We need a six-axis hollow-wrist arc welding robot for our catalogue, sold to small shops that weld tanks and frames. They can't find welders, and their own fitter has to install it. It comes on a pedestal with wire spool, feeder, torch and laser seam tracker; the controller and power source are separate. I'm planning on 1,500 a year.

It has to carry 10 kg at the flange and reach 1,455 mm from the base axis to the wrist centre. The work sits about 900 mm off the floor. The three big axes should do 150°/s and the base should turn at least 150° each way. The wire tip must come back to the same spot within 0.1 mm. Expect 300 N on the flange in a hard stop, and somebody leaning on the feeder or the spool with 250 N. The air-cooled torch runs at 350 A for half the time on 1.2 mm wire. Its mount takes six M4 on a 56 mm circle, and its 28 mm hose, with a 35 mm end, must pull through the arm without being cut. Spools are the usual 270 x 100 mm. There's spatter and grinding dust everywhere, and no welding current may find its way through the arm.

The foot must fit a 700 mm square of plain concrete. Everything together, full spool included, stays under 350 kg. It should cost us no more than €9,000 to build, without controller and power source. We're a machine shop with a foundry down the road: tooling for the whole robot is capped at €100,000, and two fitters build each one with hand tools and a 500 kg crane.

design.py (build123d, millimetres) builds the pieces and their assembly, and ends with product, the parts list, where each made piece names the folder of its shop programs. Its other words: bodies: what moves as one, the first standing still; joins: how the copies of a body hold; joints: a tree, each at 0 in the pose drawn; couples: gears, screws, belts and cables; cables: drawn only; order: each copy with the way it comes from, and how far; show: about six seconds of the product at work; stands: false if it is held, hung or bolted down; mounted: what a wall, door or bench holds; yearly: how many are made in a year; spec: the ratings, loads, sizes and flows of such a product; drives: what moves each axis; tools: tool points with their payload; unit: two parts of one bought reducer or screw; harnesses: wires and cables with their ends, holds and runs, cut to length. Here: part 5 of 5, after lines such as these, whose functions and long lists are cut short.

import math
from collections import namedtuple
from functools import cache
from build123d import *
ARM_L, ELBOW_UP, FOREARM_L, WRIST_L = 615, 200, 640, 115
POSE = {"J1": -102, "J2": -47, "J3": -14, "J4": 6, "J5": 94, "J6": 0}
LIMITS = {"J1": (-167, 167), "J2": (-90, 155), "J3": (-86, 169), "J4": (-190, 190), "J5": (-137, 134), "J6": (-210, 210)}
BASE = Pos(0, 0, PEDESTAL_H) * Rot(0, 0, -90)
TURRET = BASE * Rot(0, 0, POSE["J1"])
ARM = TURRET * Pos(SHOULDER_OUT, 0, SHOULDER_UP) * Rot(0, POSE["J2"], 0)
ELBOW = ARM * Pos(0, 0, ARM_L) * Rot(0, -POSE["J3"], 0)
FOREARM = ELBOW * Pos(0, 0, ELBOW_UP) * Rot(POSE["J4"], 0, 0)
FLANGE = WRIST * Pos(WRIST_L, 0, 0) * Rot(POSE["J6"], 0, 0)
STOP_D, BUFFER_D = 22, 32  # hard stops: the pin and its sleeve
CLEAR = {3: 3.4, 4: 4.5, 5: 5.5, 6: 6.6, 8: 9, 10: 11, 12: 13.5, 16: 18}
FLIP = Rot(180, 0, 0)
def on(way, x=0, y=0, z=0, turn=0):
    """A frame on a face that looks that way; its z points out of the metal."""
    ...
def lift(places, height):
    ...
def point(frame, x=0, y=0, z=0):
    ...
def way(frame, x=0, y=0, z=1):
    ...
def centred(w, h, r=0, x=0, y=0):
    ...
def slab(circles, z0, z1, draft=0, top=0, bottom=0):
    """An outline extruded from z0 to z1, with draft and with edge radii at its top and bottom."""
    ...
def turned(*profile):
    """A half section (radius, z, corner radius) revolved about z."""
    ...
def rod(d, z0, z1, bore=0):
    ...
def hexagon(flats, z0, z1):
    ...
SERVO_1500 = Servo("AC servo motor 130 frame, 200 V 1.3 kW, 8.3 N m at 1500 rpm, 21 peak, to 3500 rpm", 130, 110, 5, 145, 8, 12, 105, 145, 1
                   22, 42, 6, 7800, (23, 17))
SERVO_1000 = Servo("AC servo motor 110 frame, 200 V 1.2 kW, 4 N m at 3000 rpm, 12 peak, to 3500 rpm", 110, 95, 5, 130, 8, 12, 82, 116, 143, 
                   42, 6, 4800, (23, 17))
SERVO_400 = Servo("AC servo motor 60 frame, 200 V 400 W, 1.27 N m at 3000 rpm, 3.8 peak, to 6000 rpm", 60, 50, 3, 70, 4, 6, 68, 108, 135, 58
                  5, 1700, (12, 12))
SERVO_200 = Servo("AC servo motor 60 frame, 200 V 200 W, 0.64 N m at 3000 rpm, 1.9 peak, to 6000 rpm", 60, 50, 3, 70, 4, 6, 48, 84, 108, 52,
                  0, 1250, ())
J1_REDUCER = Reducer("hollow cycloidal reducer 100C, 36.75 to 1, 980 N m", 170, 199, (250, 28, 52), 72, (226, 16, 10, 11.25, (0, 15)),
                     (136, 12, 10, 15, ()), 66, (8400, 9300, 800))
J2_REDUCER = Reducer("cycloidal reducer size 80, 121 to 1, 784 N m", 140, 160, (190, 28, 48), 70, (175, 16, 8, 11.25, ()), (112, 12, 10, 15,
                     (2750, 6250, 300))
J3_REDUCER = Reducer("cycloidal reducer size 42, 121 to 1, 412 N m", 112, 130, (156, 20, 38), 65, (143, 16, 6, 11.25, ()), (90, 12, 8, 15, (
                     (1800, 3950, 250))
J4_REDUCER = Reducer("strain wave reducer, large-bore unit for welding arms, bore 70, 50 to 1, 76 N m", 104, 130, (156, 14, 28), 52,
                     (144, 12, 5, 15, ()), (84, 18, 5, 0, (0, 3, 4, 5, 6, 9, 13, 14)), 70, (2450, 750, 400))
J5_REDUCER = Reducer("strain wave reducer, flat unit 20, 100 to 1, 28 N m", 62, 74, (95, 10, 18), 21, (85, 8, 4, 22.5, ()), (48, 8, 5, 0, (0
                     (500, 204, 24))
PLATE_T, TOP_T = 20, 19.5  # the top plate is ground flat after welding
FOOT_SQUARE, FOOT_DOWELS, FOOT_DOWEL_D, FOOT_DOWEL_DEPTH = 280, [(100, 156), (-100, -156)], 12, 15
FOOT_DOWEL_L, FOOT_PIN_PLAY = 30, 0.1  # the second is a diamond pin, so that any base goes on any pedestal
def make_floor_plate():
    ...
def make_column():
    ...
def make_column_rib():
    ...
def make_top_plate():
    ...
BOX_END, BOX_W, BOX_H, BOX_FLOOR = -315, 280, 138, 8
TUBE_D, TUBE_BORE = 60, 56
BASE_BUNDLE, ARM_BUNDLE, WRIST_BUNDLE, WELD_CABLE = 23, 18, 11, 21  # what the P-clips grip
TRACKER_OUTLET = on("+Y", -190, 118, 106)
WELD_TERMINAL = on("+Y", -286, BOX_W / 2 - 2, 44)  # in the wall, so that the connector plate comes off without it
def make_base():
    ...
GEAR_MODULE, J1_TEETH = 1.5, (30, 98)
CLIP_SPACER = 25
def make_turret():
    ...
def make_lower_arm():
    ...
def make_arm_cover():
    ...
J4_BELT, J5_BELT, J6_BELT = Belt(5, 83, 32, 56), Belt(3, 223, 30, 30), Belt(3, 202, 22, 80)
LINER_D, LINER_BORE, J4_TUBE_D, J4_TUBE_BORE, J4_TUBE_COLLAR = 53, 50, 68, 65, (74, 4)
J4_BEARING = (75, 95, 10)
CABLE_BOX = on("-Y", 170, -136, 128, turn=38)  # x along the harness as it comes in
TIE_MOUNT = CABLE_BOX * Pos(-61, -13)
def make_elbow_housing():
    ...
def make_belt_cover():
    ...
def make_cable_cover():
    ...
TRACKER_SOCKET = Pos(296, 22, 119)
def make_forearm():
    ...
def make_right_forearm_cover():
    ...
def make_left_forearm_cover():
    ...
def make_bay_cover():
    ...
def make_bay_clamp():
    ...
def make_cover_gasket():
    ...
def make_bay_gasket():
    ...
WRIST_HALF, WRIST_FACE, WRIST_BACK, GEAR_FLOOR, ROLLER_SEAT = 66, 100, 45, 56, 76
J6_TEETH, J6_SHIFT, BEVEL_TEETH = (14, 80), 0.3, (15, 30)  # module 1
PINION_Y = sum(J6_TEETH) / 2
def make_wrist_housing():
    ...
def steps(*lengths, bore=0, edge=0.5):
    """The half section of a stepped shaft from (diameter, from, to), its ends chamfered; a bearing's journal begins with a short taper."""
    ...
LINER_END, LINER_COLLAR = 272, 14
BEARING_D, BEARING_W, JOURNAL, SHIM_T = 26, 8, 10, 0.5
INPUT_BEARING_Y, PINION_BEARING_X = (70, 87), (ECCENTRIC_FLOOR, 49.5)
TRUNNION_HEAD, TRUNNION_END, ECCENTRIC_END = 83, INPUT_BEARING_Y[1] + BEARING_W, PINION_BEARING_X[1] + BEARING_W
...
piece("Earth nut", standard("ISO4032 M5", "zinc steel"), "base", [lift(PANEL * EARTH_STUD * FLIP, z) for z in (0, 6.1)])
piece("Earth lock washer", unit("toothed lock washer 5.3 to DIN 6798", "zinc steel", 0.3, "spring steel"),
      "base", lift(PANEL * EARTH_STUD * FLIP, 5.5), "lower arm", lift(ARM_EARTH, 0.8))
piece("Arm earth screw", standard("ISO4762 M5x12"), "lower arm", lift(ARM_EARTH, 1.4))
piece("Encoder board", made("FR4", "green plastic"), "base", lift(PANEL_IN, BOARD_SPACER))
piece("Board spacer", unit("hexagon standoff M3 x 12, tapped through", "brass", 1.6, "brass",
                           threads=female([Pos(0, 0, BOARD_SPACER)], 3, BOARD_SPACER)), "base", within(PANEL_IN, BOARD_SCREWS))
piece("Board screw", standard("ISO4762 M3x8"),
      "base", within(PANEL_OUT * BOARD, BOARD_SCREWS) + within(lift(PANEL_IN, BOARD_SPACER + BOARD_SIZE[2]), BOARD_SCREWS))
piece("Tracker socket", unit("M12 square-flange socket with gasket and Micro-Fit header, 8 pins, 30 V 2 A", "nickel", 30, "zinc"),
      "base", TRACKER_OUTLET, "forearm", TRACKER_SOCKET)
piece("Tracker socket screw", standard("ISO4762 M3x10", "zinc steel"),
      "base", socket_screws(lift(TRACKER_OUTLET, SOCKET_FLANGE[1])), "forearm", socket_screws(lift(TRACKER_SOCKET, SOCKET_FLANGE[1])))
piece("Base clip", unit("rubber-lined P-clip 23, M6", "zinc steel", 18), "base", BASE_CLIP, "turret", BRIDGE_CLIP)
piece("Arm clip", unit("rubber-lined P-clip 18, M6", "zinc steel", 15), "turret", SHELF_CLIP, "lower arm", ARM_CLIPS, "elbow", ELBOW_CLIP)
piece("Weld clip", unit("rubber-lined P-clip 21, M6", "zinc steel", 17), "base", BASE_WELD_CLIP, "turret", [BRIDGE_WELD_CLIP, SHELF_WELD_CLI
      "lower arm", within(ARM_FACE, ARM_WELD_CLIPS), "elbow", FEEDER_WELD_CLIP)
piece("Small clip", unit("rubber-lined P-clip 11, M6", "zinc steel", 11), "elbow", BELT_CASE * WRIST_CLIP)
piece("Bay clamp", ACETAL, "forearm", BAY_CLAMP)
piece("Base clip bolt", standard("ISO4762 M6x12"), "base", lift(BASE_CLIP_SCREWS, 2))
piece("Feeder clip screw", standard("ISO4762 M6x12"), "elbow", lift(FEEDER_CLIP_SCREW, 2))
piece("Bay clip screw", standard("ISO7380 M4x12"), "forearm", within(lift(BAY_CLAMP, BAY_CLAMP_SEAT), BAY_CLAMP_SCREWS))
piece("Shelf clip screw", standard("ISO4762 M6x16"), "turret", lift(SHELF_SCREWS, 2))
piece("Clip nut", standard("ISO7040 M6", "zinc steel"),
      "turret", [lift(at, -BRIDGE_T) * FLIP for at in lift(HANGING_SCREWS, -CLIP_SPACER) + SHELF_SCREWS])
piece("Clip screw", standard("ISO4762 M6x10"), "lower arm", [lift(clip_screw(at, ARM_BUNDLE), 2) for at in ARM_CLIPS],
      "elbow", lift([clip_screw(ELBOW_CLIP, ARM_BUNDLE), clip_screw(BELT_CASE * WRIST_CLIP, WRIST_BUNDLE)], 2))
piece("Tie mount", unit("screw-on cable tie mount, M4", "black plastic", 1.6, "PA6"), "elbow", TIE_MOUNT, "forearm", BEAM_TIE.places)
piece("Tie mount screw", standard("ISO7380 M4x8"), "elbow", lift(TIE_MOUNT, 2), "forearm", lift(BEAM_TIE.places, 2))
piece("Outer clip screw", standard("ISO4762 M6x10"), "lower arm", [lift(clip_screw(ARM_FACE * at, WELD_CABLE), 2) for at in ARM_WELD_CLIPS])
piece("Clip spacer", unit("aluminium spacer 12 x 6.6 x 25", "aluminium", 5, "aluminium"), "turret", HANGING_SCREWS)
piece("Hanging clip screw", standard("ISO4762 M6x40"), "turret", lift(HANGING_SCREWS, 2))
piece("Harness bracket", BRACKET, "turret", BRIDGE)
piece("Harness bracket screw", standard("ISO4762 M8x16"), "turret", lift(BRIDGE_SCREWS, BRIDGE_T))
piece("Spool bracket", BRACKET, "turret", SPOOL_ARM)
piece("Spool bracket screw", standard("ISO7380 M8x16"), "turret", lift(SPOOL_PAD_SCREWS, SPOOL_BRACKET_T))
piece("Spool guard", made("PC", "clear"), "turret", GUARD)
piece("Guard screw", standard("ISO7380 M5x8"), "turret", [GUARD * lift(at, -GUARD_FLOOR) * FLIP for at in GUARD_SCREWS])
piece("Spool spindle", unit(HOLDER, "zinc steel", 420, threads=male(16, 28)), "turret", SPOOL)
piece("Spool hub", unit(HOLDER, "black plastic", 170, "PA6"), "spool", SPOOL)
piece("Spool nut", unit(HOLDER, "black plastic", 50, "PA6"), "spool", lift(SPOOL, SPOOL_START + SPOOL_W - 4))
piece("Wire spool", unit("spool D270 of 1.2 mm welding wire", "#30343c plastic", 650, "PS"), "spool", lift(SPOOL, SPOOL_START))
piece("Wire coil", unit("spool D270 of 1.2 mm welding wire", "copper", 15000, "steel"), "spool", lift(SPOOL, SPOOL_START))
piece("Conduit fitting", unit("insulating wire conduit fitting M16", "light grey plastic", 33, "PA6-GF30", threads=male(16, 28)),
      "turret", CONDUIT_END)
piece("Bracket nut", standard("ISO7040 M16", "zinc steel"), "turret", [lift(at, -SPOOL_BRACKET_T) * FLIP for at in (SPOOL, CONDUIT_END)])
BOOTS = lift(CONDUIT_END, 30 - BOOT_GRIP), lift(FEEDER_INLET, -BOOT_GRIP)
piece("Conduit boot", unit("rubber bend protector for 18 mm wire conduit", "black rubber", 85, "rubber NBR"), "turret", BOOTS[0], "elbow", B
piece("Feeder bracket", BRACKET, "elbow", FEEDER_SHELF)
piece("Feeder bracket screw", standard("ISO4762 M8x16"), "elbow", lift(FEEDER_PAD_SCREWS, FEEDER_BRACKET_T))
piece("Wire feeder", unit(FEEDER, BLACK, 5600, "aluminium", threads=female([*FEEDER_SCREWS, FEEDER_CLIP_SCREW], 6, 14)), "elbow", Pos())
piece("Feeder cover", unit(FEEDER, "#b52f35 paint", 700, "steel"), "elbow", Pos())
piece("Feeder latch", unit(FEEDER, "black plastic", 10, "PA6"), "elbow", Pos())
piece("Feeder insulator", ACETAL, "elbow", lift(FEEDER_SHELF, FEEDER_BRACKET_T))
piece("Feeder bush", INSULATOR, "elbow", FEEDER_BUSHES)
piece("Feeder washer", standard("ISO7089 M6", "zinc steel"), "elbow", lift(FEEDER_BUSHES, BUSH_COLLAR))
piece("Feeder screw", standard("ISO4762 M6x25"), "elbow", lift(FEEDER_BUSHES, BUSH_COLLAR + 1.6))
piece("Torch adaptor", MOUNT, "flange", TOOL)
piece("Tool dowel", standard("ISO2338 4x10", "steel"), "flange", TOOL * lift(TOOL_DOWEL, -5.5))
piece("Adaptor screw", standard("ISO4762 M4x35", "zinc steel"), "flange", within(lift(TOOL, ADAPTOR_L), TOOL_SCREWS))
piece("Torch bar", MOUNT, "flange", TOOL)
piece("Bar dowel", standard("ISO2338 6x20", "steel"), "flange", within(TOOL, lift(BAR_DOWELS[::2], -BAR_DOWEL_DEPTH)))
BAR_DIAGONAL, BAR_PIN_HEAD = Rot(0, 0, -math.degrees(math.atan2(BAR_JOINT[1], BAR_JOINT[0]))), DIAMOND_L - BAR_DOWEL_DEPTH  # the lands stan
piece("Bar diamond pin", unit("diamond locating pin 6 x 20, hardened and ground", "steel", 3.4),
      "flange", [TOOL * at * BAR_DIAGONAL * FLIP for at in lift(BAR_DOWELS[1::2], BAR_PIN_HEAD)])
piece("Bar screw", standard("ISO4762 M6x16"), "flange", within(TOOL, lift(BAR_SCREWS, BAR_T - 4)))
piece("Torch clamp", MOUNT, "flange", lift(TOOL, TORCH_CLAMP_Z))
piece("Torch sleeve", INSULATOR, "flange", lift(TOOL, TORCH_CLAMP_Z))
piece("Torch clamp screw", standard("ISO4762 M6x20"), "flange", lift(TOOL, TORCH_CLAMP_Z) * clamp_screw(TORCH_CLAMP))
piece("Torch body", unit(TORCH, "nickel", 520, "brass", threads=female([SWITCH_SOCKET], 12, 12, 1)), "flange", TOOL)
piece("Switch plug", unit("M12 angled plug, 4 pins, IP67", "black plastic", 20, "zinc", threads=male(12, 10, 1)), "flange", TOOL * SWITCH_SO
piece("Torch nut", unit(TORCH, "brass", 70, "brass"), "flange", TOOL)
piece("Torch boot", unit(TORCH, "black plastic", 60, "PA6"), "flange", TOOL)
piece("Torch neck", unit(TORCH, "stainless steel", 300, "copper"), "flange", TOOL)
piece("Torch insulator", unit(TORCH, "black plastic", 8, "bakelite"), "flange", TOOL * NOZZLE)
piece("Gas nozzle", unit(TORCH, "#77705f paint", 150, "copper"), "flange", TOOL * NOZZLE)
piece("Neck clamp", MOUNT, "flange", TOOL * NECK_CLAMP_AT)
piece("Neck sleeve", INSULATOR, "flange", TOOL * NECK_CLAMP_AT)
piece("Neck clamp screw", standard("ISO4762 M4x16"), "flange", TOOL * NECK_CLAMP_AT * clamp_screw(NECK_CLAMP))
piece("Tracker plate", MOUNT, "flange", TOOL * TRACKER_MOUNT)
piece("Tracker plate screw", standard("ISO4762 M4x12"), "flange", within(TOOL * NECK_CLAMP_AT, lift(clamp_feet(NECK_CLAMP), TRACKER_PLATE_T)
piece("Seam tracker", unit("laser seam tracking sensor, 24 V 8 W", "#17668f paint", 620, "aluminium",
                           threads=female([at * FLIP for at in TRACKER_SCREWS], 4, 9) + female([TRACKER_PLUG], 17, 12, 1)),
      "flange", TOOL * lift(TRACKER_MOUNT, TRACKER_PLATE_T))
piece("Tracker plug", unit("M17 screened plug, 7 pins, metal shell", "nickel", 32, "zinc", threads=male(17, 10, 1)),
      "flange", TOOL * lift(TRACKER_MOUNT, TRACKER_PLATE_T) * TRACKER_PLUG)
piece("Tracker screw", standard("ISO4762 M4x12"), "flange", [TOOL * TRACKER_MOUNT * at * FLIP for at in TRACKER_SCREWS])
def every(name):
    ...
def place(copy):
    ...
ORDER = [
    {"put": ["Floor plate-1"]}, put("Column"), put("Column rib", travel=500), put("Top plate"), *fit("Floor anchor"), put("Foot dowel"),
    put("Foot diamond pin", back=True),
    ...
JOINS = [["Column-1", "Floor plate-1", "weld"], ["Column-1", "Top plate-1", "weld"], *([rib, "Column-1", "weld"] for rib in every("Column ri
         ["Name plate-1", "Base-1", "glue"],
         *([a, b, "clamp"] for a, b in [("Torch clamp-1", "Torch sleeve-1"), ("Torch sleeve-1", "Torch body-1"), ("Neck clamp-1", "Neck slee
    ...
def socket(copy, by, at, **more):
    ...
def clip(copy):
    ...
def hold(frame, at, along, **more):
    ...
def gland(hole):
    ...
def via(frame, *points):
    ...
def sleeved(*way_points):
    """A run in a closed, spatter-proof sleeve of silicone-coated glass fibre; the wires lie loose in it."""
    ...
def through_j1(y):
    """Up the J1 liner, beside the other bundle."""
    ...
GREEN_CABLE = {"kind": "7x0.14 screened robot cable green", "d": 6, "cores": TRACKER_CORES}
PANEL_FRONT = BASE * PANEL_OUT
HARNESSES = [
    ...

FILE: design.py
    # 70 mm2 in seven cores, which lie loose in their sleeve so that each twists and bends by itself; one crimp sleeve gathers them at each end
    {"name": "Welding", "after": "Feeder screw-1",
     "ends": {"terminal": socket("Welding terminal-1", "screw", lift(BASE * WELD_TERMINAL * FLIP, 45), amps=400, mm2=70),
              "feeder": socket("Wire feeder-1", "screw", ELBOW * FEEDER_CLAMP, amps=400, mm2=70)},
     "holds": {"base": clip("Weld clip-1"), "bridge": clip("Weld clip-2"), "shelf": clip("Weld clip-3"), "arm low": clip("Weld clip-4"),
               "arm high": clip("Weld clip-5"), "gland": gland("welding"), "feeder end": clip("Weld clip-6"),
               "elbow": hold(ELBOW * TIE_MOUNT, (0, 0, 7.5 + WELD_CABLE / 2), (1, 0, 0), tie="Tie mount-1")},
     "runs": [sleeved("terminal", 116, "base"),
              sleeved("base", 634, *via(BASE, (-90, 17, 20), (-24, 13, 26)), *through_j1(12.5), *via(TURRET, (-40, 20, 370)), "bridge"),
              sleeved("bridge", 418, *via(TURRET, (-212, -40, 352), (-208, -130, 324), (-130, -188, 304)), "shelf"),
              sleeved("shelf", 690, *via(TURRET, (120, -188, 326), (172, -188, 420), (120, -186, 502)), "arm low", 162, "arm high"),
              sleeved("arm high", 385, *via(ARM, (36, -178, 590)), "elbow"),
              sleeved("elbow", 290, *via(ELBOW * CABLE_BOX, (-22, -14, 6), (0, -14, -28), (-10, -12, -66), (-42, -9, -100), (-80, -14, -145)), "gland"),
              sleeved("gland", 685, *via(ELBOW, (80, 100, 62), (0, 104, 72), (-95, 116, 50), (-200, 112, -6), (-318, 102, -10), (-372, 62, 44)), "feeder end", 58, "feeder")],
     "wires": [["WELD+", "terminal.1", "feeder.1", "10 mm2 silicone black", 35.3] for _ in range(7)]},
    {"name": "Tracker",
     "ends": {"arm": socket("Tracker socket-2", "M12 8", lift(FOREARM * TRACKER_SOCKET, 14)),
              "sensor": socket("Seam tracker-1", "M17 7", lift(place("Tracker plug-1"), TRACKER_PLUG_L), drawn="Tracker plug-1")},
     "holds": {"beam": hold(place("Tie mount-2"), (0, 0, 11.5), (1, 0, 0), tie="Tie mount-2")},
     "runs": [sleeved("arm", 298, *via(FOREARM, (330, 30, 204), (420, 56, 162)), "beam"),
              sleeved("beam", 840, *via(FOREARM, (650, 79, 76), (700, 80, 42), (755, 88, -60), (828, 94, -150), (868, 98, -230), (850, 100, -286), (778, 100, -272),
                                        (722, 98, -264)), "sensor")],  # one loop for J5 and J6
     "cables": [{**GREEN_CABLE, "from": "arm", "to": "sensor"}]},
    {"name": "Collision switch",
     "ends": {"hose": socket("Torch boot-1", "lead", FLANGE * TOOL * Pos(0, 17.5, 56) * Rot(-45, 0, 0)),
              "switch": socket("Torch body-1", "M12 4", place("Switch plug-1") * plug_outlet(12, True), drawn="Switch plug-1")},
     "runs": [["hose", 82, *via(FLANGE * TOOL, (0, 44, 92)), "switch"]],
     "cables": [{"kind": "2x0.5 silicone cable", "d": 5.5, "from": "hose", "to": "switch",
                 "cores": [["CRASH_A", "1", "1", "brown", 0.02], ["CRASH_B", "2", "2", "blue", 0.02]]}]},
    {"name": "Tracker lead",
     "ends": {"base": socket("Tracker socket-1", "M12 8", lift(BASE * TRACKER_OUTLET, 14)),
              "cabinet": {"by": "open", "at": point(BASE, -350, -130, 70), "out": way(BASE, 0.5, -1, 0.5)}},
     "holds": {"box": hold(BASE, (-230, -40, BOX_H + 0.5), (0, -1, 0), by="tape", on="Base-1")},
     "runs": [["base", 350, *via(BASE, (-196, 222, 116), (-222, 214, 170), (-230, 110, 148)), "box", 300,
               *via(BASE, (-230, -150, 133), (-276, -196, 114)), "cabinet"]],
     "cables": [{**GREEN_CABLE, "from": "base", "to": "cabinet"}]},
]


# ================================================================ motion
AXES = {"J1": (0, 0, 1), "J2": (0, 1, 0), "J3": (0, -1, 0), "J4": (1, 0, 0), "J5": (0, 1, 0), "J6": (1, 0, 0)}
SPINDLES = {"J1 input": "J1 centre gear-1", "J1 rotor": "Main motor rotor-1", "J2 rotor": "Main motor rotor-2", "J3 rotor": "J3 motor rotor-1",
            "J4 input": "J4 drive shaft-1", "J4 rotor": "J4 motor pulley-1", "J5 input": "J5 shaft pulley-1", "J5 rotor": "J5 pulley-1",
            "J6 rotor": "J6 motor pulley-1", "J6 input": "J6 shaft pulley-1", "J6 pinion": "Small bearing inner ring-2"}
JOINT_CENTRES = {"J1": (0, 0, 120), "J2": (0, -50, 0), "J3": (0, -55, 0), "J4": (235, 0, 0), "J5": (0, 0, 0), "J6": (-32, 0, 0)}
JOINTS = [{"name": axis, "type": "hinge", "on": parent, "moves": link, "at": point(LINKS[link], *JOINT_CENTRES[axis]),
           "axis": way(LINKS[link], *AXES[axis]),
           "range": [limit - POSE[axis] for limit in LIMITS[axis]]} for axis, parent, link in zip(AXES, LINKS, list(LINKS)[1:])]
JOINTS += [{"name": body, "type": "hinge", "on": CARRIED[body], "moves": body, "at": point(place(copy)), "axis": way(place(copy))}
           for body, copy in SPINDLES.items()]
JOINTS += [{"name": "spool", "type": "hinge", "on": "turret", "moves": "spool", "at": point(TURRET * SPOOL), "axis": way(TURRET * SPOOL),
            "holds_by": ["Spool spindle-1", "Spool hub-1"]}]


def drive(axis, size, k, rated, peak, speed, **more):
    return {"joint": axis, "by": [f"{size} motor stator-{k}", f"{size} motor rotor-{k}"], "rated": rated, "peak": peak, "speed": speed, "brake": True,
            **more}


def conduit(d, *stations, finish="black rubber"):
    return {"d": d, "finish": finish, "through": [[body, point(LINKS[body] * at), way(LINKS[body] * at)] for body, at in stations]}


def move(seconds, *angles, **more):
    """The six axes, then the spool."""
    return {"move": {joint: angle - POSE.get(joint, 0) for joint, angle in zip([*POSE, "spool"], angles)}, "seconds": seconds, **more}


if __name__ == "__main__":
    assembly = Compound(children=[
        *copies("Floor plate", make_floor_plate()),  # Floor plate
        *copies("Column", make_column()),  # Column
        *copies("Column rib", make_column_rib()),  # Column rib
        *copies("Top plate", make_top_plate()),  # Top plate
        *copies("Floor anchor", stack(rod(12, -PLATE_T, 24), rod(24, 0, 2.5), hexagon(18, 2.5, 13))),  # Floor anchor
        *copies("Base", make_base()),  # Base
        *copies("Turret", make_turret()),  # Turret
        *copies("Lower arm", make_lower_arm()),  # Lower arm
        *copies("Arm cover", make_arm_cover()),  # Arm cover
        *copies("Elbow housing", make_elbow_housing()),  # Elbow housing
        *copies("Belt cover", make_belt_cover()),  # Belt cover
        *copies("Cable cover", make_cable_cover()),  # Cable cover
        *copies("Gland plate", make_gland_plate()),  # Gland plate
        *copies("Gland insert", gland_insert()),  # Gland insert
        *copies("Forearm", make_forearm()),  # Forearm
        *copies("Right forearm cover", make_right_forearm_cover()),  # Right forearm cover
        *copies("Left forearm cover", make_left_forearm_cover()),  # Left forearm cover
        *copies("Cover gasket", make_cover_gasket()),  # Cover gasket
        *copies("Bay cover", make_bay_cover()),  # Bay cover
        *copies("Bay gasket", make_bay_gasket()),  # Bay gasket
        *copies("Bay grommet", bay_grommet()),  # Bay grommet
        *copies("Bay cover screw", cap_screw(4, 16)),  # Bay cover screw
        *copies("Wrist housing", make_wrist_housing()),  # Wrist housing
        *copies("Wrist plate", make_wrist_plate()),  # Wrist plate
        *copies("Name plate", make_name_plate()),  # Name plate
        *copies("Foot bolt", cap_screw(16, 35)),  # Foot bolt
        *copies("Foot dowel", rod(FOOT_DOWEL_D, 0, FOOT_DOWEL_L)),  # Foot dowel
        *copies("Foot diamond pin", diamond_pin(FOOT_DOWEL_D, FOOT_PIN_HEAD, FOOT_DOWEL_L, FOOT_PIN_PLAY)),  # Foot diamond pin
        *copies("Arm cover screw", cap_screw(4, 20)),  # Arm cover screw
        *copies("Belt cover screw", cap_screw(4, 16)),  # Belt cover screw
        *copies("Cable cover screw", cap_screw(4, 30)),  # Cable cover screw
        *copies("Gland screw", cap_screw(4, 12, button=True)),  # Gland screw
        *copies("Forearm cover screw", cap_screw(4, 20)),  # Forearm cover screw
        *copies("Wrist plate screw", cap_screw(4, 16, button=True)),  # Wrist plate screw
        *copies("Main motor stator", servo_stator(SERVO_1500)),  # Main motor stator
        *copies("Main motor rotor", servo_rotor(SERVO_1500)),  # Main motor rotor
        *copies("Main motor brake", servo_brake(SERVO_1500)),  # Main motor brake
        *copies("Main motor encoder", servo_encoder(SERVO_1500)),  # Main motor encoder
        *copies("J3 motor stator", servo_stator(SERVO_1000)),  # J3 motor stator
        *copies("J3 motor rotor", servo_rotor(SERVO_1000)),  # J3 motor rotor
        *copies("J3 motor brake", servo_brake(SERVO_1000)),  # J3 motor brake
        *copies("J3 motor encoder", servo_encoder(SERVO_1000)),  # J3 motor encoder
        *copies("J4 motor stator", servo_stator(SERVO_400)),  # J4 motor stator
        *copies("J4 motor rotor", servo_rotor(SERVO_400)),  # J4 motor rotor
        *copies("J4 motor brake", servo_brake(SERVO_400)),  # J4 motor brake
        *copies("J4 motor encoder", servo_encoder(SERVO_400)),  # J4 motor encoder
        *copies("Wrist motor stator", servo_stator(SERVO_200)),  # Wrist motor stator
        *copies("Wrist motor rotor", servo_rotor(SERVO_200)),  # Wrist motor rotor
        *copies("Wrist motor brake", servo_brake(SERVO_200)),  # Wrist motor brake
        *copies("Wrist motor encoder", servo_encoder(SERVO_200)),  # Wrist motor encoder
        *copies("Motor screw", cap_screw(8, 25)),  # Motor screw
        *copies("Main motor plug", round_plug(23)),  # Main motor plug
        *copies("Main encoder plug", round_plug(17)),  # Main encoder plug
        *copies("J3 motor plug", round_plug(23, angled=True)),  # J3 motor plug
        *copies("J3 encoder plug", round_plug(17, angled=True)),  # J3 encoder plug
        *copies("J4 motor plug", round_plug(12)),  # J4 motor plug
        *copies("J4 encoder plug", round_plug(12)),  # J4 encoder plug
        *copies("Main motor O ring", o_ring(SERVO_1500.pilot - 3)),  # Main motor O ring
        *copies("J3 motor O ring", o_ring(SERVO_1000.pilot - 3)),  # J3 motor O ring
        *copies("Motor plate", make_motor_plate()),  # Motor plate
        *copies("Small motor screw", cap_screw(4, 10)),  # Small motor screw
        *copies("Tension screw", cap_screw(5, 12)),  # Tension screw
        *copies("J1 reducer case", reducer_case(J1_REDUCER)),  # J1 reducer case
        *copies("J1 reducer output", reducer_output(J1_REDUCER)),  # J1 reducer output
        *copies("J2 reducer case", reducer_case(J2_REDUCER)),  # J2 reducer case
        *copies("J2 reducer output", reducer_output(J2_REDUCER)),  # J2 reducer output
        *copies("J3 reducer case", reducer_case(J3_REDUCER)),  # J3 reducer case
        *copies("J3 reducer output", reducer_output(J3_REDUCER)),  # J3 reducer output
        *copies("J4 reducer case", reducer_case(J4_REDUCER)),  # J4 reducer case
        *copies("J4 reducer output", reducer_output(J4_REDUCER)),  # J4 reducer output
        *copies("J5 reducer case", reducer_case(J5_REDUCER)),  # J5 reducer case
        *copies("J5 reducer output", reducer_output(J5_REDUCER)),  # J5 reducer output
        *copies("J1 reducer input", input_sleeve()),  # J1 reducer input
        *copies("J1 centre gear", make_j1_centre_gear()),  # J1 centre gear
        *copies("Centre gear screw", cap_screw(5, 16)),  # Centre gear screw
        *copies("J1 pinion", make_j1_pinion()),  # J1 pinion
        *copies("Pinion set screw", set_screw(6, 6)),  # Pinion set screw
        *copies("J1 case screw", cap_screw(10, 40)),  # J1 case screw
        *copies("J1 output screw", cap_screw(10, 30)),  # J1 output screw
        *copies("J1 O ring", o_ring(J1_REDUCER.body - 3)),  # J1 O ring
        *copies("J1 carrier O ring", o_ring(80)),  # J1 carrier O ring
        *copies("Face O ring", o_ring(TUBE_D)),  # Face O ring
        *copies("J1 cable tube", make_j1_cable_tube()),  # J1 cable tube
        *copies("J1 liner", make_j1_liner()),  # J1 liner
        *copies("Tube washer", rod(15, 0, 1.2, 5.3)),  # Tube washer
        *copies("Tube screw", cap_screw(5, 16, button=True)),  # Tube screw
        *copies("J1 lip seal", lip_seal(TUBE_D, 80, 8)),  # J1 lip seal
        *copies("J2 reducer input", input_gear(J2_REDUCER, SERVO_1500)),  # J2 reducer input
        *copies("J3 reducer input", input_gear(J3_REDUCER, SERVO_1000)),  # J3 reducer input
        *copies("J2 input screw", cap_screw(6, 40)),  # J2 input screw
        *copies("J3 input screw", cap_screw(6, 50)),  # J3 input screw
        *copies("J2 case screw", cap_screw(8, 35)),  # J2 case screw
        *copies("J3 case screw", cap_screw(6, 30)),  # J3 case screw
        *copies("J2 output screw", cap_screw(10, 40)),  # J2 output screw
        *copies("J3 output screw", cap_screw(8, 40)),  # J3 output screw
        *copies("J2 O ring", o_ring(J2_REDUCER.body - 3)),  # J2 O ring
        *copies("J3 O ring", o_ring(J3_REDUCER.body - 3)),  # J3 O ring
        *copies("J2 screw ring", make_j2_screw_ring()),  # J2 screw ring
        *copies("J3 screw ring", make_j3_screw_ring()),  # J3 screw ring
        *copies("Carrier dowel", diamond_pin(10)),  # Carrier dowel
        *copies("J3 carrier dowel", diamond_pin(8)),  # J3 carrier dowel
        *copies("J1 stop pin", make_j1_stop_pin()),  # J1 stop pin
        *copies("J2 stop pin", make_j2_stop_pin()),  # J2 stop pin
        *copies("J3 stop pin", make_j3_stop_pin()),  # J3 stop pin
        *copies("J2 buffer", rod(BUFFER_D, 0, STOP_PINS["J2"] - 1, STOP_D - 0.4)),  # J2 buffer
        *copies("J3 buffer", rod(BUFFER_D, 0, STOP_PINS["J3"] - 1, STOP_D - 0.4)),  # J3 buffer
        *copies("Grease plug", screw_plug(10, 14, 7)),  # Grease plug
        *copies("Base plug", screw_plug(14, 19, 9)),  # Base plug
        *copies("J4 reducer input", wave_generator()),  # J4 reducer input
        *copies("J4 drive shaft", make_j4_drive_shaft()),  # J4 drive shaft
        *copies("Drive shaft screw", cap_screw(4, 12)),  # Drive shaft screw
        *copies("J4 bearing outer ring", bearing_ring(84.4, *J4_BEARING[1:])),  # J4 bearing outer ring
        *copies("J4 bearing inner ring", bearing_ring(J4_BEARING[0], 84, J4_BEARING[2])),  # J4 bearing inner ring
        *copies("J4 case screw", cap_screw(5, 25)),  # J4 case screw
        *copies("J4 output screw", washer_screw(30)),  # J4 output screw
        *copies("J4 liner", make_j4_liner()),  # J4 liner
        *copies("J4 cable tube", make_j4_cable_tube()),  # J4 cable tube
        *copies("Liner screw", cap_screw(6, 50)),  # Liner screw
        *copies("Liner guide", make_liner_guide()),  # Liner guide
        *copies("Liner guide screw", cap_screw(4, 12, button=True)),  # Liner guide screw
        *copies("Liner O ring", o_ring(J4_TUBE_D)),  # Liner O ring
        *copies("J4 motor pulley", timing_pulley(*PULLEYS["J4 motor pulley"][:3], key=SERVO_400.key)),  # J4 motor pulley
        *copies("J4 shaft pulley", timing_pulley(*PULLEYS["J4 shaft pulley"][:3])),  # J4 shaft pulley
        *copies("J5 pulley", timing_pulley(*PULLEYS["J5 pulley"][:3])),  # J5 pulley
        *copies("J5 shaft pulley", hubless_pulley(J5_BELT, WRIST_HALF + J5_CAP_BEARING[1])),  # J5 shaft pulley
        *copies("J6 motor pulley", timing_pulley(*PULLEYS["J6 motor pulley"][:3])),  # J6 motor pulley
        *copies("J6 shaft pulley", hubless_pulley(J6_BELT, TRUNNION_END, J6_KEY_ANGLE)),  # J6 shaft pulley
        *copies("Pulley set screw", set_screw(4, 5)),  # Pulley set screw
        *copies("J4 belt", timing_belt(J4_BELT)),  # J4 belt
        *copies("J5 belt", timing_belt(J5_BELT)),  # J5 belt
        *copies("J6 belt", timing_belt(J6_BELT)),  # J6 belt
        *copies("J5 reducer input", input_stub()),  # J5 reducer input

        *copies("J5 input cap", make_j5_input_cap()),  # J5 input cap
        *copies("Cap bearing outer ring", bearing_ring(14.2, 22, 6)),  # Cap bearing outer ring
        *copies("Cap bearing inner ring", bearing_ring(JOURNAL, 13.8, 6)),  # Cap bearing inner ring
        *copies("Pilot bearing outer ring", bearing_ring(8.6, 13, 5)),  # Pilot bearing outer ring
        *copies("Pilot bearing inner ring", bearing_ring(6, 8.2, 5)),  # Pilot bearing inner ring
        *copies("J5 case screw", cap_screw(4, 20)),  # J5 case screw
        *copies("J5 output screw", washer_screw(22)),  # J5 output screw
        *copies("Wrist trunnion", make_wrist_trunnion()),  # Wrist trunnion
        *copies("Trunnion screw", cap_screw(6, 30)),  # Trunnion screw
        *copies("J5 bearing outer ring", stack(bearing_ring(71, 78, 10), less=[ball_row(69, 5.2, 5)])),  # J5 bearing outer ring
        *copies("J5 bearing inner ring", stack(bearing_ring(60, 66.6, 10), ball_row(69, 5, 5))),  # J5 bearing inner ring
        *copies("J6 input shaft", make_j6_input_shaft()),  # J6 input shaft
        *copies("Bevel pinion", stack(bevel_gear(*BEVEL_TEETH, 11.4, BEVEL_HUB_END - PINION_Y, 6), less=[on("+X", z=BEVEL_PIN_Y - PINION_Y) * rod(2, -7, 7)])),  # Bevel pinion
        *copies("Bevel pin", rod(2, 0, 10, 1.2)),  # Bevel pin
        *copies("Bevel wheel", bevel_wheel()),  # Bevel wheel
        *copies("J6 pinion", make_j6_pinion()),  # J6 pinion
        *copies("Small bearing outer ring", bearing_ring(15.5, BEARING_D, BEARING_W)),  # Small bearing outer ring
        *copies("Small bearing inner ring", bearing_ring(JOURNAL, 15.1, BEARING_W)),  # Small bearing inner ring
        *copies("Sealed bearing outer ring", bearing_ring(15.5, BEARING_D, BEARING_W)),  # Sealed bearing outer ring
        *copies("Sealed bearing inner ring", bearing_ring(JOURNAL, 15.1, BEARING_W)),  # Sealed bearing inner ring
        *copies("Eccentric sleeve", make_eccentric_sleeve()),  # Eccentric sleeve
        *copies("Sleeve set screw", set_screw(6, 10)),  # Sleeve set screw
        *copies("Input spacer", inner_spacer(INPUT_BEARING_Y)),  # Input spacer
        *copies("Pinion spacer", inner_spacer(PINION_BEARING_X)),  # Pinion spacer
        *copies("J6 input seal", lip_seal(14, INPUT_SEAL_D, 5)),  # J6 input seal
        *copies("Bevel shim", rod(14, 0, SHIM_T, JOURNAL + 0.1)),  # Bevel shim
        *copies("Shaft key", slab([(0, y, KEY / 2) for y in ((KEY - KEY_L) / 2, (KEY_L - KEY) / 2)], 0, KEY)),  # Shaft key
        *copies("End washer", rod(14, 0, 2, 4.3)),  # End washer
        *copies("End screw", cap_screw(4, 10, button=True)),  # End screw
        *copies("J6 ring gear", make_j6_ring_gear()),  # J6 ring gear
        *copies("Ring gear screw", cap_screw(4, 30)),  # Ring gear screw
        *copies("J6 roller bearing outer ring", bearing_ring(84.4, 100, 13)),  # J6 roller bearing outer ring
        *copies("J6 roller bearing inner ring", bearing_ring(70, 84, 13)),  # J6 roller bearing inner ring
        *copies("Tool flange", make_tool_flange()),  # Tool flange
        *copies("Roller bearing shim", rod(WRIST_SPIGOT[0], 0, SHIM_T, 90)),  # Roller bearing shim
        *copies("J6 front seal", lip_seal(75, 90, 8)),  # J6 front seal
        *copies("J6 rear seal", lip_seal(50, 60, 7)),  # J6 rear seal
        *copies("Hose guide", make_hose_guide()),  # Hose guide
        *copies("Hose guide screw", cap_screw(4, 16, button=True)),  # Hose guide screw
        *copies("Connector plate", make_connector_plate()),  # Connector plate
        *copies("Connector plate screw", cap_screw(5, 12)),  # Connector plate screw
        *copies("Power socket", power_socket()),  # Power socket
        *copies("Signal socket", heavy_duty_socket(SIGNAL_SOCKET)),  # Signal socket
        *copies("Socket screw", cap_screw(4, 8)),  # Socket screw
        *copies("Welding terminal", stack(bulkhead(24, 36, 22, 27), rod(21, -45, 0), less=[rod(13, 2, 23)])),  # Welding terminal
        *copies("Gas union", bulkhead(12, 17, 16, 20, 6)),  # Gas union
        *copies("Battery box", bulkhead(32, 40, 16, 48)),  # Battery box
        *copies("Union nut", nut(12, 17, 4)),  # Union nut
        *copies("Battery box nut", nut(32, 41, 6)),  # Battery box nut
        *copies("Earth stud", cap_screw(5, 16)),  # Earth stud
        *copies("Earth bar", earth_bar()),  # Earth bar
        *copies("Earth bar screw", cap_screw(4, 6)),  # Earth bar screw
        *copies("Earth nut", nut(5, 8, 4.7)),  # Earth nut
        *copies("Earth lock washer", rod(10, 0, 0.6, 5.3)),  # Earth lock washer
        *copies("Arm earth screw", cap_screw(5, 12)),  # Arm earth screw
        *copies("Encoder board", make_encoder_board()),  # Encoder board
        *copies("Board spacer", nut(3, 5.5, BOARD_SPACER)),  # Board spacer
        *copies("Board screw", cap_screw(3, 8)),  # Board screw
        *copies("Tracker socket", tracker_socket()),  # Tracker socket
        *copies("Tracker socket screw", cap_screw(3, 10)),  # Tracker socket screw
        *copies("Base clip", p_clip(BASE_BUNDLE)),  # Base clip
        *copies("Arm clip", p_clip(ARM_BUNDLE)),  # Arm clip
        *copies("Small clip", p_clip(WRIST_BUNDLE)),  # Small clip
        *copies("Bay clamp", make_bay_clamp()),  # Bay clamp
        *copies("Weld clip", p_clip(WELD_CABLE)),  # Weld clip
        *copies("Feeder clip screw", cap_screw(6, 12)),  # Feeder clip screw
        *copies("Bay clip screw", cap_screw(4, 12, button=True)),  # Bay clip screw
        *copies("Base clip bolt", cap_screw(6, 12)),  # Base clip bolt
        *copies("Shelf clip screw", cap_screw(6, 16)),  # Shelf clip screw
        *copies("Clip nut", lock_nut(6, 10, 5.2, 7)),  # Clip nut
        *copies("Clip screw", cap_screw(6, 10)),  # Clip screw
        *copies("Tie mount", stack(slab(centred(22, 14, 2), 0, 7.5), less=[rod(4.3, -1, 9), rod(8.4, 2, 9), slab(centred(6, 20), 2.5, 5)])),  # Tie mount
        *copies("Tie mount screw", cap_screw(4, 8, button=True)),  # Tie mount screw
        *copies("Outer clip screw", cap_screw(6, 10)),  # Outer clip screw
        *copies("Clip spacer", rod(12, -CLIP_SPACER, 0, CLEAR[6])),  # Clip spacer
        *copies("Hanging clip screw", cap_screw(6, 40)),  # Hanging clip screw
        *copies("Harness bracket", make_harness_bracket()),  # Harness bracket
        *copies("Harness bracket screw", cap_screw(8, 16)),  # Harness bracket screw
        *copies("Spool bracket", make_spool_bracket()),  # Spool bracket
        *copies("Spool bracket screw", cap_screw(8, 16, button=True)),  # Spool bracket screw
        *copies("Spool guard", make_spool_guard()),  # Spool guard
        *copies("Guard screw", cap_screw(5, 8, button=True)),  # Guard screw
        *copies("Spool spindle", turned(*steps((16, -28, 0), (44, 0, 7), (25, 7, 94), (34, 94, 100)))),  # Spool spindle
        *copies("Spool hub", stack(rod(100, 7.1, SPOOL_START, 25.1), rod(SPOOL_BORE - 0.4, 8, 118, 25.1), less=[rod(36, 93.9, 119)])),  # Spool hub
        *copies("Spool nut", star_nut()),  # Spool nut
        *copies("Wire spool", wire_spool()),  # Wire spool
        *copies("Wire coil", rod(SPOOL_D - 12, 6, SPOOL_W - 6, SPOOL_CORE)),  # Wire coil
        *copies("Conduit fitting", turned(*steps((16, -28, 0), (44, 0, 6), (24, 6, 30), bore=4))),  # Conduit fitting
        *copies("Bracket nut", lock_nut(16, 24, 14.8, 19.6)),  # Bracket nut
        *copies("Conduit boot", conduit_boot()),  # Conduit boot
        *copies("Feeder bracket", make_feeder_bracket()),  # Feeder bracket
        *copies("Feeder bracket screw", cap_screw(8, 16)),  # Feeder bracket screw
        *copies("Wire feeder", wire_feeder()),  # Wire feeder
        *copies("Feeder cover", feeder_cover()),  # Feeder cover
        *copies("Feeder latch", feeder_latch()),  # Feeder latch
        *copies("Feeder insulator", make_feeder_insulator()),  # Feeder insulator
        *copies("Feeder bush", make_feeder_bush()),  # Feeder bush
        *copies("Feeder washer", rod(12, 0, 1.6, 6.4)),  # Feeder washer
        *copies("Feeder screw", cap_screw(6, 25)),  # Feeder screw
        *copies("Torch adaptor", make_torch_adaptor()),  # Torch adaptor
        *copies("Tool dowel", rod(4, 0, 10)),  # Tool dowel
        *copies("Adaptor screw", cap_screw(4, 35)),  # Adaptor screw
        *copies("Torch bar", make_torch_bar()),  # Torch bar
        *copies("Bar dowel", rod(BAR_DOWEL_D, 0, 20)),  # Bar dowel
        *copies("Bar diamond pin", diamond_pin(BAR_DOWEL_D, BAR_PIN_HEAD)),  # Bar diamond pin
        *copies("Bar screw", cap_screw(6, 16)),  # Bar screw
        *copies("Torch clamp", make_torch_clamp()),  # Torch clamp
        *copies("Torch sleeve", make_torch_sleeve()),  # Torch sleeve
        *copies("Torch clamp screw", cap_screw(6, 20)),  # Torch clamp screw
        *copies("Torch body", torch_body()),  # Torch body
        *copies("Switch plug", round_plug(12, angled=True)),  # Switch plug
        *copies("Torch nut", hexagon(30, 76, 98)),  # Torch nut
        *copies("Torch boot", turned((0, 20), (16, 20), (17.5, 40), (17.5, 76, 2), (0, 76))),  # Torch boot
        *copies("Torch neck", torch_neck()),  # Torch neck
        *copies("Torch insulator", rod(24, 66, 74)),  # Torch insulator
        *copies("Gas nozzle", gas_nozzle()),  # Gas nozzle
        *copies("Neck clamp", make_neck_clamp()),  # Neck clamp
        *copies("Neck sleeve", make_neck_sleeve()),  # Neck sleeve
        *copies("Neck clamp screw", cap_screw(4, 16)),  # Neck clamp screw
        *copies("Tracker plate", make_tracker_plate()),  # Tracker plate
        *copies("Tracker plate screw", cap_screw(4, 12)),  # Tracker plate screw
        *copies("Seam tracker", seam_tracker()),  # Seam tracker
        *copies("Tracker plug", stack(rod(17, -10, 0, 10.2), turned(*steps((22, 0, 12), (19, 12, TRACKER_PLUG_L), edge=1)))),  # Tracker plug
        *copies("Tracker screw", cap_screw(4, 12)),  # Tracker screw
    ])

product = {
    "name": "Six-axis hollow-wrist arc welding robot",
    "yearly": 1500,

    "pieces": PIECES,
    "bodies": BODIES,
    "joins": JOINS,
    "joints": JOINTS,
    "couples": [
        *({"follows": follower, "drive": axis, "ratio": ratio, "between": [f"{axis} reducer input-1", f"{axis} reducer output-1"], "unit": True}
          for axis, follower, ratio in (("J1", "J1 input", 36.75), ("J2", "J2 rotor", 121), ("J3", "J3 rotor", 121), ("J4", "J4 input", -50),
                                        ("J5", "J5 input", 100))),
        {"follows": "J1 rotor", "drive": "J1 input", "ratio": -J1_TEETH[1] / J1_TEETH[0], "between": ["J1 pinion-1", "J1 centre gear-1"]},
        {"follows": "J4 rotor", "drive": "J4 input", "between": ["J4 motor pulley-1", "J4 shaft pulley-1"], "belt": "J4 belt-1"},
        {"follows": "J5 rotor", "drive": "J5 input", "between": ["J5 pulley-1", "J5 shaft pulley-1"], "belt": "J5 belt-1"},
        {"follows": "J6 pinion", "drive": "J6", "ratio": -J6_TEETH[1] / J6_TEETH[0], "between": ["J6 pinion-1", "J6 ring gear-1"]},
        {"follows": "J6 input", "drive": "J6 pinion", "ratio": -BEVEL_TEETH[1] / BEVEL_TEETH[0], "between": ["Bevel pinion-1", "Bevel wheel-1"]},
        # this belt passes J5, so the motor also turns 80/22 of each J5 move
        {"follows": "J6 rotor", "drive": "J6 input", "between": ["J6 motor pulley-1", "J6 shaft pulley-1"], "belt": "J6 belt-1"},
    ],
    # the lesser of motor x ratio x efficiency and what the gearing bears; J6 is held to what its gears take
    "drives": [drive("J1", "Main", 1, 790, 2000, 170), drive("J2", "Main", 2, 780, 1900, 170), drive("J3", "J3", 1, 380, 1000, 170),
               drive("J4", "J4", 1, 70, 200, 300), drive("J5", "Wrist", 1, 28, 57, 220), drive("J6", "Wrist", 2, 11, 20, 700, **{"with": "J5"})],
    "tools": [{"on": "Tool flange-1", "at": point(FLANGE), "payload_kg": 10}],
    "harnesses": HARNESSES,
    # The feeder pulls the wire off the spool and through a conduit that is long enough for all of J2 and J3.
    # The torch's own hose carries wire, gas, welding current and the collision switch's pair through J4, J5 and J6; drawn as one cable
    "cables": [
        conduit(1.2, ("turret", GUARD * Rot(0, 0, 40) * on("-Y", SPOOL_D / 2 - 5.4, 0, -58)), ("turret", lift(CONDUIT_END, -28)), finish="copper"),
        conduit(18, ("turret", lift(CONDUIT_END, 30)), ("turret", lift(BOOTS[0], BOOT_L)), ("turret", Pos(-630, 225, 778) * Rot(0, -105, 0)),
                ("turret", Pos(-955, 60, 550) * Rot(0, -140, 0)), ("turret", on("-Y", -1210, -80, 180)), ("turret", Pos(-1100, -130, 500) * Rot(0, 22, 0)),
                ("elbow", lift(BOOTS[1], BOOT_L) * FLIP), ("elbow", FEEDER_INLET * FLIP)),
        conduit(28, ("elbow", TORCH_OUTLET), ("elbow", on("+X", 80, 0, ELBOW_UP)), ("forearm", on("+X", LINER_END)), ("forearm", on("+X", 440, 0, -16)),
                ("forearm", on("+X", 570, 0, 24)), ("wrist", on("+X", WRIST_BACK)), ("flange", lift(TOOL, 20)))],
    "order": ORDER,
    "show": [move(1, -111, -10, -36, 2, 27, -10),
             *(move(0.6, *angles, steady=True) for angles in [(-101, -13, -37, 20, 34, -45, 45), (-91, -5, -28, 29, 50, -80, 90),
                                                              (-81, 12, -11, 32, 69, -110, 135)]),
             *(move(0.4, *angles, steady=True) for angles in [(-74, 6, -16, 25, 49, -66, 165), (-70, 10, -11, 8, 44, -22, 195),
                                                              (-69, 12, -9, -9, 45, 22, 225),
                                                              (-67, 10, -11, -24, 53, 66, 255), (-62, 15, -6, -29, 72, 110, 285)]),
             move(1.4, *POSE.values())],
    "stands": False,
    "mounted": ["Floor plate-1", *every("Floor anchor")],
    "spec": {"grams": 315000,  # the arm's 170 kg, and an estimate of 115 kg for the pedestal and 30 kg for the welding equipment
             "mates": [["Tool flange-1", "PCD 56"]],
             # shielding gas as far as the feeder, whose valve lets it on to the torch
             "flows": [{"of": "argon", "bar": 4, "in": point(PANEL_FRONT * GAS_UNION, z=14), "out": point(ELBOW * FEEDER_GAS, z=-2), "bore": 4}],
             "loads": [{"on": "Tool flange-1", "newtons": 300},  # the payload at 3 g, then a hand leaning on the feeder and on the spool's bracket
                       {"on": "Wire feeder-1", "newtons": 250},
                       {"on": "Spool bracket-1", "newtons": 250, "way": way(TURRET, 0, -1, 0), "at": point(TURRET * SPOOL)}]},
}
